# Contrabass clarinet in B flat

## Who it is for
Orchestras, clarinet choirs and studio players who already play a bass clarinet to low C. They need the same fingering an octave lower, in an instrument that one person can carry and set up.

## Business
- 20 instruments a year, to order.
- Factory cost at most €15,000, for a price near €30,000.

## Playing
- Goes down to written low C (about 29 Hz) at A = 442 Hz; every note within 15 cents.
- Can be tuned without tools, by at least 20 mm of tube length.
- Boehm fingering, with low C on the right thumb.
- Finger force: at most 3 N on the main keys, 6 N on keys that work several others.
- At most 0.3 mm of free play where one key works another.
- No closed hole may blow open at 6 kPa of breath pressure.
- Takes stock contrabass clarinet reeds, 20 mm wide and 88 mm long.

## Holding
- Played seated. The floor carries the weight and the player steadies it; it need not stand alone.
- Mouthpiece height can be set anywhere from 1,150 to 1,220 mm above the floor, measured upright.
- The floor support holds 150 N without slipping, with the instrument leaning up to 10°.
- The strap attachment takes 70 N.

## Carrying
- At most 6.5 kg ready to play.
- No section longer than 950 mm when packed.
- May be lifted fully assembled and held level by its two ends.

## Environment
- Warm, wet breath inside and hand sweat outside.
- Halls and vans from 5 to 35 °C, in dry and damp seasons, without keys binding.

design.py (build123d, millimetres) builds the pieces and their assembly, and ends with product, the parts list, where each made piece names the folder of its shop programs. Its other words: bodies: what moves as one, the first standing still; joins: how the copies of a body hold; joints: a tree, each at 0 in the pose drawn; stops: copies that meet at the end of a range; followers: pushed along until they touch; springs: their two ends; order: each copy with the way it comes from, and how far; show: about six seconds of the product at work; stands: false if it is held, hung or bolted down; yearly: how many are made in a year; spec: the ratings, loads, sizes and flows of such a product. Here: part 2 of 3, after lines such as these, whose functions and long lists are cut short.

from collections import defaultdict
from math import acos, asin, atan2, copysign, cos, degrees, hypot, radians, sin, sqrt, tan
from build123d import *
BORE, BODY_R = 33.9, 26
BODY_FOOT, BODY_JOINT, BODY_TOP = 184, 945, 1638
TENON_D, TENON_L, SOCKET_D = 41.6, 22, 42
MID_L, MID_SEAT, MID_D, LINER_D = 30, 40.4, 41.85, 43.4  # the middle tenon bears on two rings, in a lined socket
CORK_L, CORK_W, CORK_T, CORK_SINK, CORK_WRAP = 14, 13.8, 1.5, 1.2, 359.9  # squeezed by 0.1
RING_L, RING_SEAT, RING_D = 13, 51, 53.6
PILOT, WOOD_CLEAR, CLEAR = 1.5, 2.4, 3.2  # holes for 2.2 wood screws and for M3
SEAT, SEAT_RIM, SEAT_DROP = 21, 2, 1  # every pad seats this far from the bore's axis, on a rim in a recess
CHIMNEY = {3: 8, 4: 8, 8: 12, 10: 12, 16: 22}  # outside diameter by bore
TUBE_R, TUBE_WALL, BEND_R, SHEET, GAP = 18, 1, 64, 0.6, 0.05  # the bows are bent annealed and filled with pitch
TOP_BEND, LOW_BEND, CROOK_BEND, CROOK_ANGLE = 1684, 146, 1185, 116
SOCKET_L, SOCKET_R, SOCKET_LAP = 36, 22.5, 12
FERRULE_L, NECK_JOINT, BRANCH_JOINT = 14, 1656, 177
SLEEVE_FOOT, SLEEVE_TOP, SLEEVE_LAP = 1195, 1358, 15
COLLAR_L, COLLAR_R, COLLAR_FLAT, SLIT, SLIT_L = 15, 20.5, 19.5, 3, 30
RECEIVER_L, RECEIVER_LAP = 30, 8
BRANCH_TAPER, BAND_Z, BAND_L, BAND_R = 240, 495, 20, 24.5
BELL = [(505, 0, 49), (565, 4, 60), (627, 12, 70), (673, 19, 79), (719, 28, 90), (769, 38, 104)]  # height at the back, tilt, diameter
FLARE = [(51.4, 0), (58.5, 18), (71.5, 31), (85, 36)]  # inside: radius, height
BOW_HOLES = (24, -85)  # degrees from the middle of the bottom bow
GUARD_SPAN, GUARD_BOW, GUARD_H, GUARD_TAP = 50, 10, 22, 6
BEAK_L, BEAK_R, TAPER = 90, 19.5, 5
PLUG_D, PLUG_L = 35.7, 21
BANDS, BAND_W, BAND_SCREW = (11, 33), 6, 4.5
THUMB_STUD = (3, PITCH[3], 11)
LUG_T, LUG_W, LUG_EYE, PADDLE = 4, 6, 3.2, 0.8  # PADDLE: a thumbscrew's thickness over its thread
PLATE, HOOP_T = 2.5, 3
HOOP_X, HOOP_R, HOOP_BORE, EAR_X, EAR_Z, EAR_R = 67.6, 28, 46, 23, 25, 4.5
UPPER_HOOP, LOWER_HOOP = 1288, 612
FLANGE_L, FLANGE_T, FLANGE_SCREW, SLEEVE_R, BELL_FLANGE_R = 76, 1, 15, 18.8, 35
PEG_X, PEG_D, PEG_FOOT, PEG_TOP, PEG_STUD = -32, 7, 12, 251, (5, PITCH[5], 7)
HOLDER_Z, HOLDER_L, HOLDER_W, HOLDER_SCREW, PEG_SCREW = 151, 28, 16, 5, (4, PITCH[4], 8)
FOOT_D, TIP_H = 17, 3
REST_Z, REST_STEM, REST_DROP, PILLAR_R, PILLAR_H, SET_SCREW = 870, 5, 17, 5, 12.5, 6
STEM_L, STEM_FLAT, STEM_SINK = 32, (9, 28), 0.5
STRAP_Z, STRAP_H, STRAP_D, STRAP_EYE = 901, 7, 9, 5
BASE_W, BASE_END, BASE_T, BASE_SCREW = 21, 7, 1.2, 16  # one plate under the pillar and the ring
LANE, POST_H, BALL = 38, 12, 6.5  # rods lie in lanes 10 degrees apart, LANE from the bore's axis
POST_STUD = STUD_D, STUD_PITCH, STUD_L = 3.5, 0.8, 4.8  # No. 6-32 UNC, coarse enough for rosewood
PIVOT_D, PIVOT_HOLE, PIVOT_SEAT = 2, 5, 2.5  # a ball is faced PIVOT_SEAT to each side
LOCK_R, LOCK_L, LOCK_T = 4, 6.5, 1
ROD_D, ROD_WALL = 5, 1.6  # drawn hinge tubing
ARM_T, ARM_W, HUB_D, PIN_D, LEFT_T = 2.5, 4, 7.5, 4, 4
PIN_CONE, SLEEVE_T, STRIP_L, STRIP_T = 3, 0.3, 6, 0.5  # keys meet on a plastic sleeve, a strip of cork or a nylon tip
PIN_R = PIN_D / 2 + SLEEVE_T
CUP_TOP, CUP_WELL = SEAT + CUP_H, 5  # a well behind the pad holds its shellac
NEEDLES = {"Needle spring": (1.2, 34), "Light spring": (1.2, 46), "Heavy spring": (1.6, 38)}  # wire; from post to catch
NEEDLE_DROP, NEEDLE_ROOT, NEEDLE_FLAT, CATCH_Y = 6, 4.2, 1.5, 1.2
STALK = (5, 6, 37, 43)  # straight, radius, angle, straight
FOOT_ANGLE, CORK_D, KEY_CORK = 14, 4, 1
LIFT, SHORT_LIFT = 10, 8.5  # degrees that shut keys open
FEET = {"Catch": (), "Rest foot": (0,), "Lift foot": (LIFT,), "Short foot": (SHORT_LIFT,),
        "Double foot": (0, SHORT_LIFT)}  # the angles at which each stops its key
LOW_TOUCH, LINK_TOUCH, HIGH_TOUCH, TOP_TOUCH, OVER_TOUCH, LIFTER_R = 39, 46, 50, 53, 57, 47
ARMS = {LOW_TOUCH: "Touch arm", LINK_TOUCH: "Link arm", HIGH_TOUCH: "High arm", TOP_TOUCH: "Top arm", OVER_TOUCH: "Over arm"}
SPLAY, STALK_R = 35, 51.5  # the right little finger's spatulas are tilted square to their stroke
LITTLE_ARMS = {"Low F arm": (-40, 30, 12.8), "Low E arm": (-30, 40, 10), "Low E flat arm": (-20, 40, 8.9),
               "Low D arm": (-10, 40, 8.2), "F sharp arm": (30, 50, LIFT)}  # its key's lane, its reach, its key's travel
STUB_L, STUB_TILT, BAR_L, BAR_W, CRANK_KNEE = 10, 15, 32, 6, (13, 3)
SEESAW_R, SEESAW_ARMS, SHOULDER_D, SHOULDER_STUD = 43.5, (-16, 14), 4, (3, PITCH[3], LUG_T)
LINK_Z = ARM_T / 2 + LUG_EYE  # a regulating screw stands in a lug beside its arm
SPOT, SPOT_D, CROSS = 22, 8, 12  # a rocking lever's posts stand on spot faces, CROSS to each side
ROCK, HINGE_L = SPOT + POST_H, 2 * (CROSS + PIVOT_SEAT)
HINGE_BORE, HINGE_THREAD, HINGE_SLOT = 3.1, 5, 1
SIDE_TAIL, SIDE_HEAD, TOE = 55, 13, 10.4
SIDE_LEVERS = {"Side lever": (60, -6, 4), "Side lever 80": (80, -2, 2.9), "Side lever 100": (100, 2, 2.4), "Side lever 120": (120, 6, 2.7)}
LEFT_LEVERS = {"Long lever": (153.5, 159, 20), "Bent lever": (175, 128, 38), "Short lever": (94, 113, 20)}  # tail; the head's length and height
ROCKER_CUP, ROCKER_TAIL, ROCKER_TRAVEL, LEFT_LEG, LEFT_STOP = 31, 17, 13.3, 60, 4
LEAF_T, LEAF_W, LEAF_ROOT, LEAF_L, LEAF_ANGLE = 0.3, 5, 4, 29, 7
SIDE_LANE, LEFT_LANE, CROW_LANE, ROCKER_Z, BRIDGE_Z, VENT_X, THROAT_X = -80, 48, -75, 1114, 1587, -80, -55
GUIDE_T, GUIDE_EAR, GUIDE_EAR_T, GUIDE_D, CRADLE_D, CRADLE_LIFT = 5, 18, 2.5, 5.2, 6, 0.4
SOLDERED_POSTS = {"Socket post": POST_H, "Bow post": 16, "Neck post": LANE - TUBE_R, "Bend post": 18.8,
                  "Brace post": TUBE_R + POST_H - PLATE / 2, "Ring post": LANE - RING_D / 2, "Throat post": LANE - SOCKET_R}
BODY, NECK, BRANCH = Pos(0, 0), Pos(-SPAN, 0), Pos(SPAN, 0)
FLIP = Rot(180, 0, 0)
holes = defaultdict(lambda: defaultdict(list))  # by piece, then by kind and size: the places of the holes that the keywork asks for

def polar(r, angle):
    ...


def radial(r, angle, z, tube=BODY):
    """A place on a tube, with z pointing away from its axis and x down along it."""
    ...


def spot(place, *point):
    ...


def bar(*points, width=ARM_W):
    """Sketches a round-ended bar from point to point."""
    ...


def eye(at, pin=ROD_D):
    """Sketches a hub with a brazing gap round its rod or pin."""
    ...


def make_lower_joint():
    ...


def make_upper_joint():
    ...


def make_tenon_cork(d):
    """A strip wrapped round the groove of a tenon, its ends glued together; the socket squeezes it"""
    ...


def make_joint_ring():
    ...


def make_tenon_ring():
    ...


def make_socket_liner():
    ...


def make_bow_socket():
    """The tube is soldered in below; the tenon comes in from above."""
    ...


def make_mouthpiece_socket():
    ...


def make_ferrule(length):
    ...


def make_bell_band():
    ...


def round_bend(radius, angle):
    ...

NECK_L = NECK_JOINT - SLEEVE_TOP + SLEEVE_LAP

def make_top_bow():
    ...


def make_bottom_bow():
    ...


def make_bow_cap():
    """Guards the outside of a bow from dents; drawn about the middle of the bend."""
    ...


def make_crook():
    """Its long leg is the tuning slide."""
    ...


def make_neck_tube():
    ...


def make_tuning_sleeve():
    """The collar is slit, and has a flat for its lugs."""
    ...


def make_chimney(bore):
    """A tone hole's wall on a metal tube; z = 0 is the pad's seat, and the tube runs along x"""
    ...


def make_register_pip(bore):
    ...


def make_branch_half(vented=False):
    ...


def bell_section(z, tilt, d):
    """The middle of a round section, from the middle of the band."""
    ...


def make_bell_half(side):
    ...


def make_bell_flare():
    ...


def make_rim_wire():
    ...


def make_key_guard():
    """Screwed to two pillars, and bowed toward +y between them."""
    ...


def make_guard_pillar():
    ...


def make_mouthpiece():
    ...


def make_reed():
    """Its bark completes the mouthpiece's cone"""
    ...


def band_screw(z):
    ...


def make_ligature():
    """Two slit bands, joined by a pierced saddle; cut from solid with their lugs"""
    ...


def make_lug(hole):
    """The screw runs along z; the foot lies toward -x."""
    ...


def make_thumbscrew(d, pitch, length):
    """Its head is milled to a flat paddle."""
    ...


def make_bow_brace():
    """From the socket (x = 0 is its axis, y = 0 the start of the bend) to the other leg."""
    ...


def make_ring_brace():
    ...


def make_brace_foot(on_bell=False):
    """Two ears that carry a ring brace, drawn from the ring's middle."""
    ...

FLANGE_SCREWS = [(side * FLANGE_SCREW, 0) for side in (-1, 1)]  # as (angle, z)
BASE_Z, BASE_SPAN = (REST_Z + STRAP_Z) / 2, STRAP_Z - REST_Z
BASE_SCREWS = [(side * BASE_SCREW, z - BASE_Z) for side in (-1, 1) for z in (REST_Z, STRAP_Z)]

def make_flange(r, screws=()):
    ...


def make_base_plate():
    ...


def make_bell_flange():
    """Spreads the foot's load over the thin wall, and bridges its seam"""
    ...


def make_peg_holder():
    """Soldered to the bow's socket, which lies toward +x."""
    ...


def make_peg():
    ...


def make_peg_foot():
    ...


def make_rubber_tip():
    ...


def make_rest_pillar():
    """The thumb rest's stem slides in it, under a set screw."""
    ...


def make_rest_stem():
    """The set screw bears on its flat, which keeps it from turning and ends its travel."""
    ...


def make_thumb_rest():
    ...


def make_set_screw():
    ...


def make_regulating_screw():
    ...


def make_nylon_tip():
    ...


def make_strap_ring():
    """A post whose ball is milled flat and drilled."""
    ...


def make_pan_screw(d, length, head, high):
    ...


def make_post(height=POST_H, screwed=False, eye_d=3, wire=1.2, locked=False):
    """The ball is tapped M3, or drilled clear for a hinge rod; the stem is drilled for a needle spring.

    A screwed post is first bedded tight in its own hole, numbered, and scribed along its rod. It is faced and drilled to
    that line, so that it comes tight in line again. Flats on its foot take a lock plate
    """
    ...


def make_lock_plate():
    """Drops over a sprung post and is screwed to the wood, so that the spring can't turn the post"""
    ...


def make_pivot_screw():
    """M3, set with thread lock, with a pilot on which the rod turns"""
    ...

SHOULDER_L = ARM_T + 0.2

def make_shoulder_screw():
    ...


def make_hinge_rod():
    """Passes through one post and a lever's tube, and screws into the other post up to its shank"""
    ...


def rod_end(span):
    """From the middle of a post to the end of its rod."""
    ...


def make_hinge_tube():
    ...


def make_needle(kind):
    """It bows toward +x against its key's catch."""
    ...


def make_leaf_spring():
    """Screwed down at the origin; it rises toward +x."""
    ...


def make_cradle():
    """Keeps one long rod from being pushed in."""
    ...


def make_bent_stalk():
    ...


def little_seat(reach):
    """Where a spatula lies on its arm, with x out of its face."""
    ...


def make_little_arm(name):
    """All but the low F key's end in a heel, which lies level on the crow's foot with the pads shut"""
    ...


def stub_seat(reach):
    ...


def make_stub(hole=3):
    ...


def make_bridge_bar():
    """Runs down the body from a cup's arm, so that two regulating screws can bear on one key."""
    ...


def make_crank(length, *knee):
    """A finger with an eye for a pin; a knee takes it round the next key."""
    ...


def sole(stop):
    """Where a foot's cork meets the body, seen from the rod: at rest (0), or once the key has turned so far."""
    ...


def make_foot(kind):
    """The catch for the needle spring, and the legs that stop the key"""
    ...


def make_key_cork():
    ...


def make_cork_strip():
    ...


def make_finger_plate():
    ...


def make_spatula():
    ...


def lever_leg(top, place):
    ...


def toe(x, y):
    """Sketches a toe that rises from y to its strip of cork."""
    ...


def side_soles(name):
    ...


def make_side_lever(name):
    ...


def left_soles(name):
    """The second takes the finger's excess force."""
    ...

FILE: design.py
def make_left_lever(name):
    """Its tail lies low, under the lifters of the other two."""
    (tail, x, y), soles = LEFT_LEVERS[name], left_soles(name)
    with BuildPart() as lever:
        with BuildSketch():
            bar((-tail, -2.5), (-40, -2.5), (-22, 7), (35, 7), (0.6 * x, 13), (x - 18, 17), width=6)
            bar((x - 18, 17), (x - 9, y - 2), (x + 4, y - 2))
            toe(-tail, -2.5)
            lever_leg((12 - tail, -2.5), soles[0])
            lever_leg((LEFT_LEG, 9), soles[1])
            Circle(ROD_D)
            eye((0, 0))
        extrude(amount=LEFT_T / 2, both=True)
    return lever.part


def make_seesaw():
    """Shares the thumb's push between the two register rods. It lies inside its pivot, so its weight rests it on the upper one."""
    low, high = SEESAW_ARMS
    level = LOW_TOUCH + KEY_CORK + ARM_W / 2 - SEESAW_R
    with BuildPart() as seesaw:
        with BuildSketch():
            bar((low - 2, level), (high + 2, level))
            Circle(HUB_D / 2)
            Circle(SHOULDER_D / 2, mode=Mode.SUBTRACT)
        extrude(amount=ARM_T / 2, both=True)
    return seesaw.part


ROCKER_CORK = LANE * cos(radians(30)) + ARM_W / 2 - ROCK  # where the finger lies under the rocker's tail


def make_rocker():
    """Carries a cup below its pivot; a finger lifts its tail."""
    level, tail = CUP_TOP + ARM_W / 2 - ROCK, ROCKER_CORK + STRIP_T + ARM_W / 2
    cup = [Vector(x, level).rotate(Axis.Z, -ROCKER_TRAVEL) for x in (-ROCKER_CUP - 9, -ROCKER_CUP + 9)]
    with BuildPart() as lever:
        with BuildSketch():
            bar(*cup, (0, 0), (9, tail), (ROCKER_TAIL + 4, tail))
            bar((-10, 0), (-10, BODY_R + LEAF_T + 25 * tan(radians(LEAF_ANGLE)) + 1.5 - ROCK), width=3)  # bears on the leaf spring
            eye((0, 0))
        extrude(amount=ARM_T / 2, both=True)
    return lever.part


# ---- Where each copy stands, what holds it and when it is fitted

X, Y, Z, BACK, BELOW = (1, 0, 0), (0, 1, 0), (0, 0, 1), (-1, 0, 0), (0, 0, -1)
LOWER, UPPER = "Lower joint-1", "Upper joint-1"
places, bodies, followers = defaultdict(list), {"frame": []}, {}
joins, joints, stops, springs, order = [], [], [], [], []
benches = [order]  # the steps of each group that is being built aside


def copy(piece, place, on=(), how="solder", body="frame"):
    """Adds a copy and joins it to those in "on".

    Keys, lugs, seams and what stands on the base plate are silver-brazed by torch, the rest soft-soldered.
    """
    places[piece].append(place)
    name = f"{piece}-{len(places[piece])}"
    bodies.setdefault(body, []).append(name)
    joins.extend([name, other, how] for other in on)
    return name


def put(piece, place, way=None, on=(), how="solder", body="frame", travel=30, bench=None, **words):
    """Adds a copy and fits it; it comes from "way" in its own axes."""
    name = copy(piece, place, on, how, body)
    (benches[-1] if bench is None else bench).append({"put": [name], **({"from": along(place, *way), "travel": travel} if way else {}), **words})
    return name


def along(place, *way):
    return spot(place, *way) - place.position


def begin():
    benches.append([])


def finish(group, *path):
    steps = benches.pop()
    benches[-1] += [{"group": group, "steps": steps}, {"put": ["@" + group], "path": list(path)}]


def hole(host, kind, size, place):
    piece = host.rpartition("-")[0]
    holes[piece][kind, size].append(places[piece][0].inverse() * place)


def wood(place):
    return LOWER if place.position.Z < BODY_JOINT else UPPER


def screwed(piece, place):
    hole(wood(place), "post", STUD_D, place)
    return put(piece, place, Z, travel=8), place * Pos(0, 0, POST_H)


def soldered(piece, place, host):
    return put(piece, place, Z, [host], travel=10), place * Pos(0, 0, SOLDERED_POSTS[piece])


def tone_hole(cup, bore, seat):
    """The bores tune the scale to A = 442 Hz with the crook drawn out 8 mm"""
    hole(wood(seat), "tone", (cup, bore), seat)
    return wood(seat)


def wood_screw(place, through):
    hole(wood(place), "pilot", PILOT, place)
    put("Wood screw", place * Pos(0, 0, through), Z, travel=8)


def crown(bow, angle, height, side=-1):
    """A place beside a bow, on the near or far side, so many degrees round from its middle."""
    return bow * Rot(0, angle, 0) * Pos(0, 0, BEND_R) * Rot(-90 * side, 0, 0) * Pos(0, 0, height)


def facing(x, y, z):
    """The place of a post that stands away from the plane of the bows."""
    return Plane((x, y, z), BELOW, (0, y, 0)).location


def chimney(host, bore, seat):
    hole(host, "chimney", CHIMNEY[bore], seat)
    return put(f"Chimney {bore}", seat, Z, [host])


def follow(joint, own, *drivers, toward=-1):
    followers.setdefault(own, {"joint": joint, "between": [own], "toward": toward})["between"].extend(drivers)


class Key:
    """A rod that turns between two posts, and all that is brazed to it.

    sense is 1 if pressing turns it anticlockwise, seen from its second post; travel is in degrees, or the key whose pin drives it.
    Its opening and lost motion are set by sanding the corks under its feet.
    """

    def __init__(self, name, posts, sense, travel, lane=None, tube=BODY, rod=None, shut=False):
        self.name, self.sense, self.travel, self.lane, self.tube, self.shut = name, sense, travel, lane, tube, shut
        self.posts, self.balls = zip(*posts)
        self.at, self.pull = self.balls[0].position, -1  # pull: the way its spring turns it
        if isinstance(travel, Key):
            self.driver, pressed = travel, travel.turn(travel.sense * travel.travel) * travel.pin_at
            self.travel = round(sense * (self.bearing(pressed) - self.bearing(travel.pin_at)), 1)
        span = self.balls[1].position - self.at
        self.axis, start = span.normalized(), rod_end(round(span.length))
        self.rod = copy(rod or f"Rod {span.length:.0f}", Plane(self.at + self.axis * start, z_dir=self.axis).location, body=name)
        self.arms, self.gaps = [], [None, None]  # gaps: how far a crowded pivot screw backs out, and to which side
        self.steps = [{"put": [self.rod]}, {"put": self.arms, "from": self.axis, "travel": span.length}]
        self.trim, self.last = [], []  # the steps that follow once it is plated, and once it hangs
        joints.append({"name": name, "type": "hinge", "on": "frame", "moves": name, "at": self.at, "axis": self.axis * sense,
                       "range": [0, self.travel]})
        self.joint = joints[-1]

    def turn(self, angle):
        return Pos(self.at) * Location((0, 0, 0), self.axis, angle) * Pos(-self.at)

    def rest(self, place):
        """From a place with the pad on its seat to that at rest."""
        return place if self.shut else self.turn(-self.sense * self.travel) * place

    def add(self, piece, place, way, on, how="solder", travel=5):
        return put(piece, place, way, [on], how, self.name, travel, self.steps if how == "solder" else self.trim)

    def arm(self, piece, place):
        self.arms.append(copy(piece, place, [self.rod], body=self.name))
        return self.arms[-1]

    def across(self, z, reach):
        """The place of an arm whose end lies reach degrees round the tube from the rod."""
        return self.tube * Pos(0, 0, z) * Rot(0, 0, self.lane + reach) * Rot(180 * (reach > 0), 0, 0)

    def toward(self, z, angle):
        return Pos(self.at.X, self.at.Y, z) * Rot(0, 0, angle)

    def aim(self, z, length, angle, level):
        """The place of a crank whose pin stands at that level on that side of the body."""
        return self.toward(z, angle + copysign(degrees(acos((level - self.at.dot(polar(1, angle))) / length)), angle - self.lane))

    def stop(self, angle, *pair):
        stops.append({"joint": self.name, "at": angle, "between": pair})

    def follow(self, own, *drivers):
        follow(self.name, own, *drivers, toward=self.pull)

    def pad(self, cup, seat, holder, host):
        shell = self.add(f"Cup {cup}", self.rest(seat), BELOW, holder)
        self.stop(0 if self.shut else self.travel, self.add(f"Pad {cup}", self.rest(seat), BELOW, shell, "glue"), host)

    def bare_arm(self, z, reach, height=None):
        """An arm that lies level with the pads shut. A regulating screw may bear on the last one."""
        self.anvil = self.arm(f"{ARMS.get(height, 'Cup arm')} {abs(reach)}", self.rest(self.across(z, reach)))
        self.anvil_at = z, self.lane + reach, height or CUP_TOP + ARM_W
        return self.anvil

    def bridge(self):
        """Regulating screws bear on a bar beside the last arm instead."""
        z, angle, level = self.anvil_at
        self.anvil = self.add("Bridge bar", self.rest(radial(level - ARM_T, angle, z - ARM_T / 2)), X, self.anvil)

    def cup(self, z, reach, cup, bore=None, host=None):
        """Over a hole of that bore in the wood, or over a chimney. The key stands shut if pressing lifts that side."""
        self.shut = reach * self.sense < 0
        seat = radial(SEAT, self.lane + reach, z, self.tube)
        self.pad(cup, seat, self.bare_arm(z, reach), host or tone_hole(cup, bore, seat))

    def touch(self, z, reach, piece="Finger plate", turn=0, height=LOW_TOUCH):
        arm = self.arm(f"{ARMS[height]} {reach}", self.across(z, reach * self.sense))
        self.add(piece, radial(height, self.lane + reach * self.sense, z) * Rot(0, 0, turn), Z, arm)

    def screw(self, z, angle, level, side):
        """An arm above (1) or below (-1) a regulating screw, which is set with thread lock until both pads seat together."""
        arm = self.bare_arm(z + side * LINK_Z, angle - self.lane, level + SET_SCREW + 1)
        place = self.rest(radial(level, angle, z) * Rot(0, 0, 90 - 90 * side))
        self.add("Tapped lug", place * Pos(0, 0, SET_SCREW - LUG_T), X, arm)
        unit = [copy(piece, place, body=self.name) for piece in ("Nylon tip", "Regulating screw")]
        self.last.append({"put": unit, "from": along(place, *Z), "travel": 8})
        return unit

    def closes(self, other, side=1, z=None):
        unit = self.screw(z or other.anvil_at[0], *other.anvil_at[1:], side)
        other.follow(other.anvil, *unit)
        return unit[0]

    def crank(self, place, length, pin, sleeve=10):
        """A crank with a pin that rises, or hangs if its length is negative."""
        self.pin_at = place * Pos(length, 0) * Rot(180 * (pin < 0), 0, 0) * Pos(0, 0, -ARM_T / 2)
        self.pin = self.add(f"Pin {abs(pin)}", self.pin_at, Z, self.arm(f"Crank {length}", place))
        if sleeve:
            at = self.pin_at * Pos(0, 0, abs(pin) - PIN_CONE - sleeve)
            self.pin = self.add(f"Sleeve {sleeve}", at, Z, self.pin, "glue", sleeve + PIN_CONE)

    def stalk(self, z, length, angle, pin, cup, seat, host):
        """A cup on a pin, by which a key reaches a hole beyond its upper post."""
        self.crank(self.rest(self.aim(z, length, angle, CUP_TOP + PIN_D / 2)), length, pin, sleeve=0)
        self.pad(cup, seat, self.pin, host)

    def bearing(self, pin, side=1):
        """The angle of a finger that lies against a pin's sleeve, to be pushed (1) or held back (-1)."""
        x, y, _ = pin.position - self.at
        return degrees(atan2(y, x) + side * self.sense * asin((PIN_R + ARM_W / 2) / hypot(x, y)))

    def finger(self, z, length):
        """A finger that only lies against the pin of the driving key, so that the sections come apart."""
        self.follow(self.arm(f"Finger {length}", self.toward(z, self.bearing(self.driver.pin_at))), self.driver.pin)

    def screwed_lifter(self, reach, place):
        """Fitted once the keys that it crosses hang."""
        seat = place * stub_seat(reach)
        self.arm("Stub", seat * Pos(0, 0, -ARM_T))
        lifter = put(f"Screwed lifter {reach}", place, polar(1, reach - STUB_TILT - 10), body=self.name)
        put("Brace screw", seat * Pos(STUB_L, 0, ARM_T / 2), Z, body=self.name, travel=6.5)
        return lifter

    def lifter(self, reach, lever, screwed=False):
        """An arm that is set so that it just lies on a lever's toe."""
        x, y, z = spot(lever.toe_at, 0, -copysign(ARM_T / 2, lever.offset), STRIP_T)
        drop = degrees((LIFTER_R - ARM_W / 2 - hypot(x, y)) / (LANE * sin(atan2(y, x) - radians(self.lane))))
        place = self.turn(drop) * self.across(z, reach)
        self.follow(self.screwed_lifter(reach, place) if screwed else self.arm(f"Lifter {reach}", place), lever.toe, lever.lever)

    def cork(self, foot, place, stop=None):
        cork = self.add("Key cork", place * Rot(0, 90, 0), BELOW, foot, "glue", 2)
        if stop is not None:
            self.stop(stop, cork, wood(place))

    def spring(self, foot, end, kind="Needle spring", lock=1):
        """A needle spring in the lower (0) or upper (1) post, and the foot on whose catch it bears.

        A post in the wood gets a lock plate, whose tail lies under the needle (1) or behind the post (-1).
        """
        way, (d, reach) = 1 - 2 * end, NEEDLES[kind]
        if self.posts[end].startswith(("Post", "Heavy post")):
            plate = self.balls[end] * Pos(0, 0, -POST_H) * Rot(0, 0, 90 + 90 * way * lock)
            put("Lock plate", plate, Z, travel=POST_H + 5)
            wood_screw(plate * Pos(LOCK_L, 0), LOCK_T)
        place = Pos(0, 0, way * reach) * self.balls[end] * Rot(0, -90, 0) * Rot(90 + 90 * self.sense * self.pull, 0, 0)
        catch = self.arm(foot, place)
        for stop in FEET[foot]:
            self.cork(catch, place * sole(stop), stop)
        root = Plane(spot(self.balls[end], 0, 0, -NEEDLE_DROP), along(place, *Y), (0, 0, way)).location
        needle = put(kind, root * Pos(0, 0, 3), BELOW, [self.posts[end]], "press", travel=reach + 5)
        springs.append({"copy": needle, "from": ["frame", root.position], "to": [self.name, spot(root, CATCH_Y - d / 2, 0, reach)]})

    def hold_shut(self, foot="Lift foot", lock=1):
        """Two heavy springs keep a large pad shut against 6 kPa in the bore."""
        self.spring(foot, 0, "Heavy spring")
        self.spring("Catch", 1, "Heavy spring", lock)


def hang(*keys, lean=0, drop=0, drop_lean=0, rise=0):
    """Lays keys between their posts, at a lean that may differ for the last drop, and drives their pivot screws or hinge rods."""
    out = along(keys[0].balls[0], *Z)
    way = [out.rotate(Axis.Z, drop_lean) * drop] * (drop > 0) + [out.rotate(Axis.Z, lean) * 50 + Vector(0, 0, rise)]
    benches[-1] += [*[{"group": k.name, "steps": k.steps + k.trim} for k in keys], {"put": ["@" + k.name for k in keys], "path": way}]
    for k in keys:
        ends = [Plane(ball.position, z_dir=way).location for ball, way in zip(k.balls, (-k.axis, k.axis))]
        if k.rod.startswith("Hinge"):
            put("Hinge rod", ends[0] * Pos(0, 0, PIVOT_SEAT), Z, travel=HINGE_L + 2)
        else:
            for end, gap in zip(ends, k.gaps):
                way_out = [along(end, 0, 0, gap[0]), polar(30, gap[1])] if gap else [along(end, 0, 0, 10)]
                put("Pivot screw", end * Pos(0, 0, PIVOT_SEAT), path=way_out)
        benches[-1] += k.last


def key(name, lane, low, high, sense, travel, shut=False, post="Post"):
    """A key along the wooden body; one that reaches the middle joint ends in a post on the ring."""
    posts = [screwed(post, radial(BODY_R, lane, low)), screwed(post, radial(BODY_R, lane, high)) if high else ring_posts[lane]]
    return Key(name, posts, sense, travel, lane, shut=shut)

def little_key(name, piece, ends, z, turn=75, **words):
    """A key for the right little finger."""
    lane, reach, travel = LITTLE_ARMS[piece]
    k = key(name, lane, *ends, -1, travel, **words)
    k.little = k.arm(piece, place := k.across(z, -reach))
    k.add("Spatula", place * little_seat(reach) * Rot(0, 90, turn), Z, k.little)
    return k


def lever(name, piece, angle, z, offset, sense, travel, toe=None):
    """A rocking lever on a hinge tube across the body, with a corked toe so far above its pivot."""
    feet = [radial(SPOT, angle, z) * Pos(0, y, 0) * Rot(0, 0, 90) for y in (-CROSS, CROSS)]
    for foot in feet:
        hole(wood(foot), "spot", SPOT_D, foot)
    k = Key(name, [screwed("Plain post", feet[0]), screwed("Post", feet[1])], sense, travel, rod="Hinge tube")
    k.offset, k.place = offset, radial(ROCK, angle, z) * Pos(0, offset, 0) * Rot(90, 180, 0)
    k.lever = k.arm(piece, k.place)
    if toe:
        k.toe_at = k.place * Pos(toe, TOE - STRIP_T) * Rot(-90, 0, 0)
        k.toe = k.add("Toe cork", k.toe_at, Z, k.lever, "glue", 2)
    return k


def tenon_cork(piece, place, host, body="frame"):
    return put(piece, place, on=[host], how="glue", body=body, in_place="wound")

def clamp_lugs(place, host, body="frame"):
    """Two lugs astride a slit, which runs along z with +x outward; gives the place of their screw."""
    screw = place * Pos(LUG_EYE, 0, 0) * Rot(90, 0, 0)
    put("Lug", screw * Pos(0, 0, SLIT / 2), X, [host], body=body, travel=10)
    put("Tapped lug", screw * Pos(0, 0, -SLIT / 2 - LUG_T), X, [host], body=body, travel=10)
    return screw * Pos(0, 0, SLIT / 2 + LUG_T)


def body_foot(z, angle):
    """A ring brace's foot on its flange, screwed to the wood."""
    begin()
    place = Pos(0, 0, z) * Rot(0, 0, angle)
    put("Brace foot", place * Pos(HOOP_X, 0, 0) * Rot(90, 180, 0), BACK, [put("Body flange", place)])
    finish(f"foot {z}", polar(30, angle))
    for screw in FLANGE_SCREWS:
        wood_screw(place * radial(BODY_R, *screw), FLANGE_T)


def rod_guide(rods, lane, z, side):
    put(f"Rod guide {rods}", Pos(0, 0, z) * Rot(0, 0, lane) * Rot(90 - 90 * side, 0, 0), X)
    wood_screw(radial(BODY_R, lane - side * GUIDE_EAR, z), GUIDE_EAR_T)


# Lower joint: the right hand, and the low keys
put("Lower joint", Pos(0, 0, BODY_FOOT))
liner = put("Socket liner", Pos(0, 0, BODY_JOINT - MID_L), Z, [LOWER], "glue", travel=MID_L + 5)
begin()
joint_ring = put("Joint ring", Pos(0, 0, BODY_JOINT - RING_L), on=[LOWER], how="glue")
ring_posts = {lane: soldered("Ring post", radial(RING_D / 2, lane, 939), joint_ring) for lane in (-50, -100)}
finish("joint ring", (0, 0, 30))
low_cork = tenon_cork("Tenon cork", Pos(0, 0, BODY_FOOT - TENON_L / 2), LOWER)
body_foot(LOWER_HOOP, 0)
begin()
base = put("Base plate", BASE := Pos(0, 0, BASE_Z) * Rot(0, 0, 180))
for piece, z in (("Rest pillar", REST_Z), ("Strap ring", STRAP_Z)):
    put(piece, radial(BODY_R + BASE_T, 180, z), Z, [base])
finish("base plate", (-30, 0, 0))
for screw in BASE_SCREWS:
    wood_screw(BASE * radial(BODY_R, *screw), BASE_T)
begin()
stem = Pos(-BODY_R - BASE_T - REST_STEM, 0, REST_Z - REST_DROP) * Rot(0, 0, 180)
rest_stem = put("Rest stem", stem, body="thumb rest")
put("Thumb rest", stem, BELOW, [rest_stem], body="thumb rest")
finish("thumb rest", (0, 0, -35), (-30, 0, 0))
rest_screw = put("Set screw", radial(BODY_R + BASE_T + PILLAR_H, 180, REST_Z), Z)

g_sharp = k = key("G sharp", -80, 706, 791, 1, LIFT, post="Heavy post")
stalk = k.across(714, 60)
pin = k.add("Pin 26", stalk * Pos(STALK_R, 0, ARM_T / 2) * FLIP, Z, k.arm("Stalk arm 60", stalk))
k.add("Spatula", radial(STALK_R + PIN_D / 2, -20, 730), Z, pin)
k.cup(777, -60, 40, 22)
k.hold_shut(lock=-1)

# The low F key's pin is a crow's foot under the touchpieces. The other low keys press it there, so that the twist of
# their long rods doesn't reach that pad; from E flat on, each also closes its neighbour, right at the neighbour's cup
low_f = k = little_key("low F", "Low F arm", (643, 730), 722)
k.cup(667, -40, 40, 25)
k.crank(k.rest(k.aim(726, 20, CROW_LANE, LINK_TOUCH - ARM_W - PIN_R)), 20, 48, sleeve=40)
k.spring("Rest foot", 1, "Light spring")
hang(k, lean=10)
low, above = {}, None
for name, piece, ends, touch, cup, lean in (("low E", "Low E arm", (405, 739), 734, (443, 22), 10),
                                            ("low E flat", "Low E flat arm", (310, 755), 750, (322, 19), 0),
                                            ("low D", "Low D arm", (201, 771), 766, (207, 19), -10)):
    k = low[name] = little_key(name, piece, ends, touch)
    low_f.follow(low_f.pin, k.little)
    if above:
        k.closes(above)
    k.cup(cup[0], SIDE_LANE - k.lane, 40, cup[1])
    k.spring("Rest foot", 0, "Light spring")
    hang(above := k, lean=lean)

f_sharp = k = little_key("F sharp", "F sharp arm", (530, 778), 758, 90, post="Heavy post")  # its hole lies on the far side
low_f.follow(low_f.pin, k.little)
k.cup(560, 60, 40, 22)
k.hold_shut()
hang(k)

low_c_sharp = k = key("low C sharp", 10, 189, 747, -1, 7.7)
low_f.follow(low_f.pin, k.bare_arm(742, CROW_LANE - k.lane, LINK_TOUCH))
k.closes(above)
k.crank(k.toward(194, -106), 40, -36)
k.spring("Catch", 0, "Light spring")
hang(k)

# The right thumb works low C sharp and low C, as on the low-C bass clarinet; its C key lifts both
thumb_pins = []
for name, lane, ends, travel, touch, crank, pin, sleeve, end in (("thumb C", 140, (639, 826), 16.35, 821, 644, 26, 20, 1),
                                                                 ("thumb C sharp", 100, (662, 845), 16.35, 840, 667.5, -16, 10, 0)):
    k = key(name, lane, *ends, 1, travel)
    k.touch(touch, 40, "Spatula", 90)
    k.crank(k.aim(crank, 20, lane - 28, LIFTER_R - ARM_W / 2 - PIN_R), 20, pin, sleeve)
    k.spring("Rest foot", end, "Light spring")
    thumb_pins.append(k.pin)
    hang(k)

low_c = k = key("low C", 20, 207, 653, -1, 7.3)
k.crank(k.toward(222, -25), 44, -22)
k.follow(k.arm("Lifter 108", k.across(648, 108)), thumb_pins[0])
k.spring("Rest foot", 0, "Light spring")
hang(k, lean=20)
low_c_sharp.follow(low_c_sharp.screwed_lifter(118, low_c_sharp.across(657.5, 118)), *thumb_pins)
rod_guide(3, -30, 417, 1)

# The left little finger's levers for F sharp, E and F
left = []
for name, piece, angle, z, offset, travel in (("left F sharp lever", "Short lever", 83, 862, 0, 3.2),
                                              ("left E lever", "Long lever", LEFT_LANE, 832, -LEFT_T, 2.4),
                                              ("left F lever", "Bent lever", LEFT_LANE, 848, LEFT_T, 2.72)):
    (tail, *head), soles = LEFT_LEVERS[piece], left_soles(piece)
    left.append(k := lever(name, piece, angle, z, offset, -1, travel, -tail))
    k.add("Spatula", k.place * Pos(*head) * Rot(-90, 0, 0), Z, k.lever)
    k.cork(k.lever, k.place * soles[0], 0)
    k.cork(k.lever, k.place * soles[1])
    if not offset:
        hang(k)
hang(*left[1:])
for k, reach, lifting in zip((f_sharp, low["low E"], low_f), (62, 85, 108), left):
    k.lifter(reach, lifting, screwed=True)

right_2 = k = key("right 2", -30, 816, 909, 1, 14.4)
k.touch(821, 30)
k.crank(k.toward(904, 70), 20, 62)
k.spring("Rest foot", 0, "Light spring")
hang(k)

right_3 = k = key("right 3", -40, 775, 900, 1, 12)
k.touch(785, 40)
k.crank(k.aim(796, 24, 0, LOW_TOUCH + PIN_R), 24, 16)
k.cup(880, 40, 32, 22)
k.spring("Rest foot", 0)
k.gaps[0] = 15, -140
hang(k, lean=35, drop=3, drop_lean=23)

right_1 = k = key("right 1", -50, 838, None, 1, 10.5)
k.touch(851, 50)
k.crank(k.toward(934, 45), 20, 32)
k.spring("Rest foot", 1, "Light spring")
hang(k)

# Its strong spring holds the lower register vent shut until the right third finger is down
register_link = k = key("register link", -100, 797, None, 1, 8, post="Heavy post")
k.follow(k.arm("Touch arm 100", k.across(802, 100)), right_3.pin)
k.crank(k.aim(934, 24, -136, 40), 24, 32)
k.spring("Catch", 0, "Heavy spring")
hang(k, lean=10)
hang(g_sharp, lean=-25)

# Upper joint: the left hand, the side keys, and the rods that reach the neck
begin()
put("Upper joint", Pos(0, 0, BODY_JOINT))
for z in (BODY_JOINT - (MID_L - CORK_L) / 2, BODY_JOINT - MID_L):
    put("Tenon ring", Pos(0, 0, z), BELOW, [UPPER], "glue", travel=MID_L + 5)
joins.append([tenon_cork("Tenon cork", Pos(0, 0, BODY_JOINT - MID_L / 2), UPPER), liner, "press"])
top_cork = tenon_cork("Tenon cork", Pos(0, 0, BODY_TOP + TENON_L / 2), UPPER)
body_foot(UPPER_HOOP, 180)
for lane, z in ((-30, 1530), (-170, 1218)):
    screwed("Cradle", radial(BODY_R, lane, z))
leaf = radial(BODY_R, SIDE_LANE, ROCKER_Z + 2)
springs.append({"copy": put("Leaf spring", leaf, Z), "from": ["frame", leaf.position], "to": ["rocker", spot(leaf, LEAF_L, 0, 3.3)]})
wood_screw(leaf, LEAF_T)

side_levers = []
for n, (piece, (touch, offset, travel)) in enumerate(SIDE_LEVERS.items()):
    side_levers.append(k := lever(f"side lever {n + 1}", piece, SIDE_LANE, 961 + 10 * n, offset, 1, travel, SIDE_TAIL))
    k.add("Spatula", k.place * Pos(-touch, SIDE_HEAD, 2 - offset) * Rot(-90, 0, 90), Z, k.lever)
    for place, stop in zip(side_soles(piece), (0, travel)):
        k.cork(k.lever, k.place * place, stop)
hang(*side_levers)

# The thumb's one register key presses both these rods through a seesaw. The second has the weaker spring and opens the
# lower vent, unless the register link holds it; then the first opens the upper vent
SEESAW = radial(SEESAW_R, 130, 1165) * Rot(90, 180, 0)
drivers = [k := key("register 1", -170, 963, 1408, -1, 9.5)]
register_arms = [k.arm("Touch arm 60", k.across(SEESAW.position.Z + SEESAW_ARMS[0], -60))]
k.crank(k.toward(1403, 180), 28, 16)
k.spring("Rest foot", 1)
hang(k)

drivers.append(k := key("register 2", -160, 953, 1483, -1, SHORT_LIFT))
k.joint["after"] = {right_3.name: right_3.travel, "register": SHORT_LIFT}
register_arms.append(k.arm("Touch arm 70", k.across(SEESAW.position.Z + SEESAW_ARMS[1], -70)))
k.arm("Finger 22", k.toward(957, k.bearing(register_link.pin_at, -1)))
k.crank(k.toward(1478, 180), 28, 16)
k.spring("Double foot", 1, "Light spring")
hang(k)

for n, (span, travel, cup) in enumerate(((595, 6.6, None), (595, 5.1, None), (595, 4.4, (1621, 9)), (380, 5.2, (1412, 10)))):
    z = side_levers[n].at.Z + SIDE_TAIL
    k = key(f"side key {n + 1}", 10 * n - 150, z - 5, z - 5 + span, -1, travel)
    k.lifter(58 if cup else 68, side_levers[n])
    if cup:
        k.cup(cup[0], -70 - k.lane, 24, cup[1])
        if n == 2:
            k.arm("Finger 22", k.toward(BRIDGE_Z, -24))
    else:
        k.crank(k.toward(z - 10 + span, 180 + 8 * n), 28, 22 if n else 16)
        drivers.append(k)
    k.spring("Catch" if cup else "Rest foot", 0 if n == 1 else 1)
    k.gaps[0] = 20 + 10 * n, k.lane
    hang(k, lean=5)
rod_guide(4, -120, 1313, -1)

k = key("left 2", -30, 1037, 1632, 1, 13)
k.touch(1047, 30)
k.cup(1410, 30, 24, 12)
k.cup(1485, 30, 20, 10)
k.arm("Lifter 68", k.across(BRIDGE_Z, -68))  # this bridge drives nothing: it only catches a knocked third side key
k.spring("Rest foot", 1)
hang(k)

k = key("left 3", -40, 997, 1492, 1, 12)
k.touch(1017, 40)
k.cup(1329, 40, 32, 16)
k.spring("Rest foot", 0)
hang(k, lean=35, drop=3, drop_lean=23)
for z in (1296, 1442):
    rod_guide(2, -40, z, 1)

# C sharp is articulated: its own light spring opens the cup, unless its lever or the C pad key holds it down
c_sharp_cup = k = key("C sharp cup", 30, 1205, 1268, 1, 13)
k.pull = 1
k.cup(1240, -30, 30, 19)
k.bridge()
k.spring("Catch", 1, "Light spring")
hang(k)

c_pad = k = key("C pad", 40, 1122, 1256, -1, 11.3)  # the first or the second finger of the right hand closes it
k.closes(c_sharp_cup, 1, 1212)
k.cup(1158, -40, 32, 19)
k.bridge()
k.spring("Rest foot", 0, "Light spring")
hang(k)

k = key("right 2 link", 30, 951, 1138, -1, right_2)
k.finger(956, 22)
k.closes(c_pad, -1, 1131)
k.cup(976, -30, 32, 19)
k.spring("Rest foot", 1, "Light spring")
hang(k, lean=-30)

k = key("right 1 link", -50, 951, 1170, 1, right_1)
k.finger(956, 22)
k.closes(c_pad, -1, 1152)
lifting = k.arm("Finger 22", k.toward(ROCKER_Z, SIDE_LANE - 90))
k.spring("Rest foot", 1, "Light spring")
hang(k)

k = lever("rocker", "Rocker", SIDE_LANE, ROCKER_Z - ROCKER_TAIL, 0, 1, ROCKER_TRAVEL)
seat = radial(SEAT, SIDE_LANE, k.at.Z - ROCKER_CUP)
k.pad(32, seat, k.lever, tone_hole(32, 19, seat))
k.follow(k.add("Toe cork", k.place * Pos(ROCKER_TAIL, ROCKER_CORK) * Rot(-90, 0, 0), BELOW, k.lever, "glue", 2), lifting)
hang(k, rise=15)

k = key("C sharp", 50, 993, 1438, 1, SHORT_LIFT, shut=True, post="Heavy post")
k.touch(1005, 50, "Spatula", 90)
k.stop(0, k.closes(c_sharp_cup, 1, 1222), c_sharp_cup.anvil)
k.hold_shut("Short foot")
hang(k, lean=-10)

TOP, LOW = Pos(-BEND_R, 0, TOP_BEND), Pos(BEND_R, 0, LOW_BEND) * Rot(0, 180, 0)  # the middles of the bows
g_seat, g_sharp_seat, a_seat = radial(SEAT, 0, 1687), crown(TOP, 58, SEAT, 1), crown(TOP, 28, SEAT, 1)
throat_g_sharp = k = key("throat G sharp", 60, 1082, 1632, -1, SHORT_LIFT)  # its rod and hole lie on the far side
k.touch(1094, 40, "Spatula", 90, HIGH_TOUCH)
k.crank(k.toward(1627, 186), 28, 32)
k.spring("Double foot", 1)
hang(k)

g_pad = k = key("G pad", 40, 1572, 1632, -1, 10)  # the left thumb or the first finger closes it
k.stalk(1624, 24, 0, 70, 24, g_seat, "Chimney 8-1")
thumb_screw = k.screw(1591, 60, HIGH_TOUCH, 1)
k.bare_arm(1581, -40)
k.spring("Rest foot", 1, "Light spring")
hang(k)

k = key("left 1", 70, 1058, 1581, -1, 6.8)
k.touch(1075, 70)
k.closes(g_pad, -1)
k.cup(1563, -70, 24, 9)
k.spring("Rest foot", 1)
hang(k, lean=-15, drop=10, drop_lean=-3)

throat_a = k = key("throat A", 80, 1106, 1622, -1, SHORT_LIFT)  # its rod and hole lie on the far side
k.touch(1112, 80, "Spatula", 0, TOP_TOUCH)
k.crank(k.toward(1617, 189), 34, 32)
k.spring("Double foot", 0, "Light spring")
hang(k, lean=40)
rod_guide(4, 50, 1280, 1)

k = key("thumb", 100, 1062, 1602, 1, 8.2)  # its plate, rod and hole lie on the far side
k.touch(1075, 60)
k.cup(1597, 50, 24, 14)
g_pad.follow(thumb_screw[0], k.bare_arm(1591, -40, HIGH_TOUCH))
k.spring("Rest foot", 0)
hang(k, lean=50)

k = key("register", 110, 1086, 1172, 1, SHORT_LIFT)
k.touch(1093, 60, "Spatula")
lug = SEESAW * Pos(0, 0, -SHOULDER_L / 2 - LUG_T)
x, y, z = spot(lug, -LINK_Z, 0, LUG_T / 2) - k.at
k.add("Tapped lug", lug, X, k.arm("Finger 12", k.toward(k.at.Z + z, degrees(atan2(y, x)))))
seesaw = put("Seesaw", SEESAW, Z, body="seesaw", bench=k.trim)
put("Shoulder screw", lug * Pos(0, 0, LUG_T), Z, body=k.name, travel=10, bench=k.trim)
corks = [put("Key cork", SEESAW * Pos(x, LOW_TOUCH - SEESAW_R) * Rot(-90, 0, 0), BELOW, [seesaw], "glue", "seesaw", 2, k.trim)
         for x in SEESAW_ARMS]
joints.append({"name": "seesaw", "type": "hinge", "on": k.name, "moves": "seesaw", "at": SEESAW.position, "axis": along(SEESAW, *Z),
               "range": [-12, 10]})
follow("seesaw", corks[1], register_arms[1])
drivers[0].follow(register_arms[0], corks[0], seesaw)
k.spring("Double foot", 1, "Light spring")
k.gaps[0] = 25, k.lane
hang(k, lean=45)
finish("upper joint", (0, 0, 100), (-150, 0, 0))

# Bottom bow and bell
HORN = BRANCH * Pos(0, 0, BAND_Z)
MOUTH = HORN * bell_section(*BELL[-1])
begin()
bow = put("Bottom bow", Pos(0, 0, LOW_BEND) * FLIP)
put("Bow cap", LOW, Z, [bow])
socket = put("Bow socket", Pos(0, 0, BODY_FOOT - SOCKET_L), Z, [bow])
joins.append([low_cork, socket, "press"])
put("Peg holder", Pos(PEG_X, 0, HOLDER_Z), BACK, [socket])
ferrule = put("Ferrule", BRANCH * Pos(0, 0, BRANCH_JOINT - FERRULE_L / 2), Z, [bow])
begin()
branch = [put("Vented half", BRANCH * Pos(0, 0, BRANCH_JOINT), on=[ferrule])]
branch.append(put("Branch half", BRANCH * Pos(0, 0, BRANCH_JOINT) * Rot(0, 0, 180), Y, [ferrule, *branch]))
finish("branch", (0, 0, 30))
band = put("Bell band", HORN * Pos(0, 0, -BAND_L / 2), Z, branch)
begin()
horn = [put("Left bell half", HORN, on=[band])]
horn.append(put("Right bell half", HORN, (0, -1, 0), [band, *horn]))
put("Rim wire", MOUTH * Pos(0, 0, FLARE[-1][1]), Z, [put("Bell flare", MOUTH, Z, horn)])
put("Bell foot", Pos(HOOP_X, 0, LOWER_HOOP) * Rot(90, 0, 0), BACK, [put("Bell flange", Pos(0, 0, LOWER_HOOP), BACK, horn)])
finish("horn", (0, 0, 30))
put("Bow brace", Pos(0, 0, LOW_BEND) * Rot(90, 0, 0), Z, [socket, bow, *branch])
d_seat, c_seat = (crown(LOW, angle, SEAT) for angle in BOW_HOLES)
d_chimney, c_chimney = chimney(bow, 16, d_seat), chimney(bow, 16, c_seat)
d_posts = [soldered("Bow post", facing(6, -TUBE_R, 119), bow), soldered("Socket post", radial(SOCKET_R, -80, 176), socket)]
c_posts = [soldered("Bend post", radial(LANE - SOLDERED_POSTS["Bend post"], -140, 135.5, BRANCH), bow),
           soldered("Neck post", radial(TUBE_R, -140, 215.5, BRANCH), branch[1])]
guards = [crown(LOW, angle, TUBE_R) * Pos(0, sqrt(BEND_R ** 2 - (GUARD_SPAN / 2) ** 2) - BEND_R) for angle in BOW_HOLES]
pillars = [guard * Pos(side * GUARD_SPAN / 2, 0) for guard in guards for side in (-1, 1)]
for place in pillars:
    put("Guard pillar", place, Z, [bow])

k = Key("bow C sharp", d_posts, 1, low_c_sharp)
crank = k.rest(k.toward(124, 24))
stalk = k.add("Bent stalk", crank * Pos(10, 0, ARM_T / 2 - STALK[0]) * Rot(0, 0, -24) * FLIP, Z, k.arm("Crank 10", crank))
k.pad(40, d_seat, stalk, d_chimney)
k.finger(168, 22)
k.spring("Catch", 1, "Light spring")
hang(k)

k = Key("bow C", c_posts, 1, low_c, -140, BRANCH)
k.cup(c_seat.position.Z, 50, 40, host=c_chimney)
k.finger(210, 37)
k.spring("Catch", 1, "Light spring")
hang(k)
for place in guards:
    put("Key guard", place * Pos(0, 0, GUARD_H), Z)
for place in pillars:
    put("Brace screw", place * Pos(0, 0, GUARD_H + PLATE), Z, travel=8)
finish("bell", (0, 0, -30), (0, -150, 0))

# Top bow and neck
begin()
bow = put("Top bow", NECK * Pos(0, 0, TOP_BEND))
put("Bow cap", TOP, Z, [bow])
socket = put("Bow socket", Pos(0, 0, BODY_TOP + SOCKET_L) * FLIP, Z, [bow])
joins.append([top_cork, socket, "press"])
ferrule = put("Ferrule", NECK * Pos(0, 0, NECK_JOINT - FERRULE_L / 2), BELOW, [bow])
tube = put("Neck tube", NECK * Pos(0, 0, NECK_JOINT - NECK_L), BELOW, [ferrule])
sleeve = put("Tuning sleeve", NECK * Pos(0, 0, SLEEVE_FOOT), BELOW, [tube])
neck_screw = clamp_lugs(NECK * Pos(COLLAR_FLAT, 0, SLEEVE_FOOT + 7), sleeve)

put("Brace foot", Pos(-HOOP_X, 0, UPPER_HOOP) * Rot(90, 180, 0), BACK, [put("Neck flange", NECK * Pos(0, 0, UPPER_HOOP), X, [sleeve])])
brace = put("Bow brace", Pos(0, 0, BODY_TOP + BODY_FOOT - LOW_BEND) * Rot(90, 0, 180), Z, [socket, bow, tube])
_, g_sharp_chimney, a_chimney = (chimney(bow, bore, seat) for bore, seat in ((8, g_seat), (10, g_sharp_seat), (16, a_seat)))
g_sharp_posts = [soldered("Throat post", radial(SOCKET_R, 140, 1644.5), socket),
                 soldered("Bend post", radial(LANE - SOLDERED_POSTS["Bend post"], 140, 1694.5), bow)]
a_posts = [soldered("Brace post", facing(THROAT_X, PLATE / 2, 1631), brace), soldered("Socket post", facing(THROAT_X, TUBE_R, 1747), bow)]
vents = []  # the upper and the lower register vent, and the hole for the trill to B
for name, lane, ends, z, reach, cup, bore in (("vent 1", -10, (1400, 1470), 1462, -60, 14, 3), ("vent 2", -20, (1422, 1668), 1644, -50, 14, 4),
                                              ("vent 3", -30, (1598, 1688), 1682, -50, 20, 10)):
    posts = [soldered("Neck post", radial(TUBE_R, lane, end, NECK), tube if end < NECK_JOINT else bow) for end in ends]
    wall = chimney(tube if z < NECK_JOINT else bow, bore, radial(SEAT, lane + reach, z, NECK))
    vents.append((name, posts, lane, z, reach, cup, wall))
seat = crown(TOP, -55, SEAT)
host = chimney(bow, 8, seat)
top_posts = [soldered("Brace post", facing(VENT_X, -PLATE / 2, 1617), brace),
             soldered("Socket post", facing(VENT_X, -TUBE_R, 1746), bow)]

vent_keys = []

for (name, posts, lane, z, reach, cup, wall), driver in zip(vents, drivers):
    vent_keys.append(k := Key(name, posts, 1, driver, lane, NECK))
    k.finger(driver.pin_at.position.Z + 7, 37)
    k.cup(z, reach, cup, host=wall)
    k.spring("Catch", 0)
hang(*vent_keys[1:], lean=-70, drop=4)
hang(vent_keys[0])
k = Key("vent 4", top_posts, 1, drivers[3], shut=True)  # the trill to B flat
k.finger(1622, 37)
k.pad(20, seat, k.arm("Finger 40", k.toward(seat.position.Z, 180)), host)
k.spring("Catch", 1)
hang(k)

# The throat cups are hinged on the bow as well, on its far side
k = Key("throat G sharp cup", g_sharp_posts, 1, throat_g_sharp, 140, shut=True)
k.finger(1650, 22)
k.stalk(1689, 20, 90, 36, 20, g_sharp_seat, g_sharp_chimney)
k.spring("Catch", 0)
hang(k)
k = Key("throat A cup", a_posts, 1, throat_a, shut=True)
k.finger(1637, 37)
k.pad(24, a_seat, k.arm("Finger 22", k.toward(a_seat.position.Z, 0)), a_chimney)
for end in (0, 1):
    k.spring("Catch", end)
hang(k)
finish("neck", (0, 0, 30), (-200, 0, 0))

for x, z in ((HOOP_X, LOWER_HOOP), (-HOOP_X, UPPER_HOOP)):
    hoop = Pos(x, HOOP_T * 1.5, z) * Rot(90, 0, 0)
    put("Ring brace", hoop, path=[(copysign(2, x), 0, 0), (0, 60, 0)])
    for ear in GridLocations(2 * EAR_X, 2 * EAR_Z, 2, 2).local_locations:
        put("Brace screw", hoop * ear * Pos(0, 0, 2 * HOOP_T), Z, travel=8)

begin()
peg = put("Peg", Pos(PEG_X, 0, PEG_FOOT), body="peg")
put("Rubber tip", Pos(PEG_X, 0, TIP_H), BELOW, [put("Peg foot", Pos(PEG_X, 0, TIP_H), BELOW, body="peg")], "glue", "peg")
finish("peg", (0, 0, -110), (-50, 0, 0))
peg_screw = put("Peg screw", radial(PEG_D / 2 + PEG_SCREW[2], -90, HOLDER_Z + HOLDER_SCREW, Pos(PEG_X, 0)), Z)

# Crook and mouthpiece
CROOK_AT = NECK * Pos(0, 0, CROOK_BEND) * Rot(0, 180, 0)
RECEIVER = CROOK_AT * round_bend(BEND_R, CROOK_ANGLE) * Rot(0, 0, 180)
BEAK = RECEIVER * Pos(0, 0, RECEIVER_L)
begin()
crook = put("Crook", CROOK_AT, body="crook")
put("Crook ferrule", NECK * Pos(0, 0, CROOK_BEND), Z, [crook], body="crook", travel=170)
receiver = put("Mouthpiece socket", RECEIVER, Z, [crook], body="crook")
begin()
mouthpiece = put("Mouthpiece", BEAK, body="crook")
joins.append([tenon_cork("Mouthpiece cork", BEAK * Pos(0, 0, -PLUG_L / 2), mouthpiece, "crook"), receiver, "press"])
reed = put("Reed", BEAK, X, body="crook")
put("Ligature", BEAK, Z, [mouthpiece, reed], "clamp", "crook", BEAK_L)
for z in BANDS:
    put("Thumbscrew", BEAK * band_screw(z), Z, body="crook")
finish("mouthpiece", along(BEAK, 0, 0, 30))
finish("crook", (0, 0, -160), (-50, 0, 0))
put("Thumbscrew", neck_screw, Z)
joints += [
    {"name": "tuning", "type": "slide", "on": "frame", "moves": "crook", "at": CROOK_AT.position, "axis": BELOW, "range": [0, 140],
     "comes_out": True, "holds_by": [sleeve, crook]},
    {"name": "peg", "type": "slide", "on": "frame", "moves": "peg", "at": (PEG_X, 0, HOLDER_Z), "axis": BELOW,
     "range": [PEG_FOOT - HOLDER_Z, 70], "comes_out": True, "lifted": True, "holds_by": [peg_screw, peg]},
    {"name": "thumb rest", "type": "slide", "on": "frame", "moves": "thumb rest", "at": stem.position, "axis": BELOW,
     "range": [STEM_FLAT[0] + 1.5 - REST_DROP, STEM_FLAT[1] - 1.5 - REST_DROP], "holds_by": [rest_screw, rest_stem]}]


def copies(piece, shape):
    return [place * shape for place in places[piece]]


if __name__ == "__main__":
    assembly = Compound(children=[
        *copies("Lower joint", make_lower_joint()),  # Lower joint
        *copies("Socket liner", make_socket_liner()),  # Socket liner
        *copies("Joint ring", make_joint_ring()),  # Joint ring
        *copies("Ring post", make_post(SOLDERED_POSTS["Ring post"])),  # Ring post
        *copies("Tenon cork", make_tenon_cork(TENON_D)),  # Tenon cork
        *copies("Body flange", make_flange(BODY_R, FLANGE_SCREWS)),  # Body flange
        *copies("Brace foot", make_brace_foot()),  # Brace foot
        *copies("Wood screw", make_pan_screw(2.2, 6.5, 4.2, 1.8)),  # Wood screw
        *copies("Base plate", make_base_plate()),  # Base plate
        *copies("Rest pillar", make_rest_pillar()),  # Rest pillar
        *copies("Strap ring", make_strap_ring()),  # Strap ring
        *copies("Rest stem", make_rest_stem()),  # Rest stem
        *copies("Thumb rest", make_thumb_rest()),  # Thumb rest
        *copies("Set screw", make_set_screw()),  # Set screw
        *copies("Heavy post", make_post(screwed=True, wire=1.6, locked=True)),  # Heavy post
        *copies("Spatula", make_spatula()),  # Spatula
        *copies("Lock plate", make_lock_plate()),  # Lock plate
        *copies("Lift foot", make_foot("Lift foot")),  # Lift foot
        *copies("Key cork", make_key_cork()),  # Key cork
        *copies("Heavy spring", make_needle("Heavy spring")),  # Heavy spring
        *copies("Catch", make_foot("Catch")),  # Catch
        *copies("Post", make_post(screwed=True, locked=True)),  # Post
        *copies("Low F arm", make_little_arm("Low F arm")),  # Low F arm
        *copies("Rest foot", make_foot("Rest foot")),  # Rest foot
        *copies("Light spring", make_needle("Light spring")),  # Light spring
        *copies("Pivot screw", make_pivot_screw()),  # Pivot screw
        *copies("Low E arm", make_little_arm("Low E arm")),  # Low E arm
        *copies("Low E flat arm", make_little_arm("Low E flat arm")),  # Low E flat arm
        *copies("Tapped lug", make_lug(3)),  # Tapped lug
        *copies("Nylon tip", make_nylon_tip()),  # Nylon tip
        *copies("Regulating screw", make_regulating_screw()),  # Regulating screw
        *copies("Low D arm", make_little_arm("Low D arm")),  # Low D arm
        *copies("F sharp arm", make_little_arm("F sharp arm")),  # F sharp arm
        *copies("Stub", make_stub()),  # Stub
        *copies("Brace screw", make_pan_screw(3, 6, 5.6, 2.4)),  # Brace screw
        *copies("Plain post", make_post(screwed=True, eye_d=HINGE_BORE)),  # Plain post
        *copies("Hinge tube", make_hinge_tube()),  # Hinge tube
        *copies("Short lever", make_left_lever("Short lever")),  # Short lever
        *copies("Toe cork", make_cork_strip()),  # Toe cork

        *copies("Hinge rod", make_hinge_rod()),  # Hinge rod
        *copies("Long lever", make_left_lever("Long lever")),  # Long lever
        *copies("Bent lever", make_left_lever("Bent lever")),  # Bent lever
        *copies("Finger plate", make_finger_plate()),  # Finger plate
        *copies("Needle spring", make_needle("Needle spring")),  # Needle spring
        *copies("Upper joint", make_upper_joint()),  # Upper joint
        *copies("Tenon ring", make_tenon_ring()),  # Tenon ring
        *copies("Cradle", make_cradle()),  # Cradle
        *copies("Leaf spring", make_leaf_spring()),  # Leaf spring
        *copies("Side lever", make_side_lever("Side lever")),  # Side lever
        *copies("Double foot", make_foot("Double foot")),  # Double foot

        *copies("Bridge bar", make_bridge_bar()),  # Bridge bar
        *copies("Rocker", make_rocker()),  # Rocker
        *copies("Short foot", make_foot("Short foot")),  # Short foot
        *copies("Seesaw", make_seesaw()),  # Seesaw
        *copies("Shoulder screw", make_shoulder_screw()),  # Shoulder screw
        *copies("Bottom bow", make_bottom_bow()),  # Bottom bow
        *copies("Bow cap", make_bow_cap()),  # Bow cap
        *copies("Bow socket", make_bow_socket()),  # Bow socket
        *copies("Peg holder", make_peg_holder()),  # Peg holder
        *copies("Ferrule", make_ferrule(FERRULE_L)),  # Ferrule
        *copies("Vented half", make_branch_half(vented=True)),  # Vented half
        *copies("Branch half", make_branch_half()),  # Branch half
        *copies("Bell band", make_bell_band()),  # Bell band
        *copies("Left bell half", make_bell_half(1)),  # Left bell half
        *copies("Right bell half", make_bell_half(-1)),  # Right bell half
        *copies("Bell flare", make_bell_flare()),  # Bell flare
        *copies("Rim wire", make_rim_wire()),  # Rim wire
        *copies("Bell flange", make_bell_flange()),  # Bell flange
        *copies("Bell foot", make_brace_foot(on_bell=True)),  # Bell foot
        *copies("Bow brace", make_bow_brace()),  # Bow brace
        *copies("Bow post", make_post(SOLDERED_POSTS["Bow post"])),  # Bow post
        *copies("Socket post", make_post(SOLDERED_POSTS["Socket post"])),  # Socket post
        *copies("Bend post", make_post(SOLDERED_POSTS["Bend post"])),  # Bend post
        *copies("Neck post", make_post(SOLDERED_POSTS["Neck post"])),  # Neck post
        *copies("Guard pillar", make_guard_pillar()),  # Guard pillar
        *copies("Bent stalk", make_bent_stalk()),  # Bent stalk
        *copies("Key guard", make_key_guard()),  # Key guard
        *copies("Top bow", make_top_bow()),  # Top bow
        *copies("Neck tube", make_neck_tube()),  # Neck tube
        *copies("Tuning sleeve", make_tuning_sleeve()),  # Tuning sleeve
        *copies("Lug", make_lug(CLEAR)),  # Lug
        *copies("Neck flange", make_flange(SLEEVE_R)),  # Neck flange
        *copies("Throat post", make_post(SOLDERED_POSTS["Throat post"])),  # Throat post
        *copies("Brace post", make_post(SOLDERED_POSTS["Brace post"])),  # Brace post
        *copies("Ring brace", make_ring_brace()),  # Ring brace
        *copies("Peg", make_peg()),  # Peg
        *copies("Peg foot", make_peg_foot()),  # Peg foot
        *copies("Rubber tip", make_rubber_tip()),  # Rubber tip
        *copies("Peg screw", make_thumbscrew(*PEG_SCREW)),  # Peg screw
        *copies("Crook", make_crook()),  # Crook
        *copies("Crook ferrule", make_ferrule(SLEEVE_FOOT - CROOK_BEND)),  # Crook ferrule
        *copies("Mouthpiece socket", make_mouthpiece_socket()),  # Mouthpiece socket
        *copies("Mouthpiece", make_mouthpiece()),  # Mouthpiece
        *copies("Mouthpiece cork", make_tenon_cork(PLUG_D)),  # Mouthpiece cork
        *copies("Reed", make_reed()),  # Reed
        *copies("Ligature", make_ligature()),  # Ligature
        *copies("Thumbscrew", make_thumbscrew(*THUMB_STUD)),  # Thumbscrew
        *copies("Chimney 3", make_register_pip(3)),  # Chimney 3
        *copies("Chimney 4", make_chimney(4)),  # Chimney 4
        *copies("Chimney 8", make_chimney(8)),  # Chimney 8
        *copies("Chimney 10", make_chimney(10)),  # Chimney 10
        *copies("Chimney 16", make_chimney(16)),  # Chimney 16
        *copies("Crank 10", make_crank(10)),  # Crank 10
        *copies("Crank 20", make_crank(20)),  # Crank 20
        *copies("Crank 24", make_crank(24)),  # Crank 24
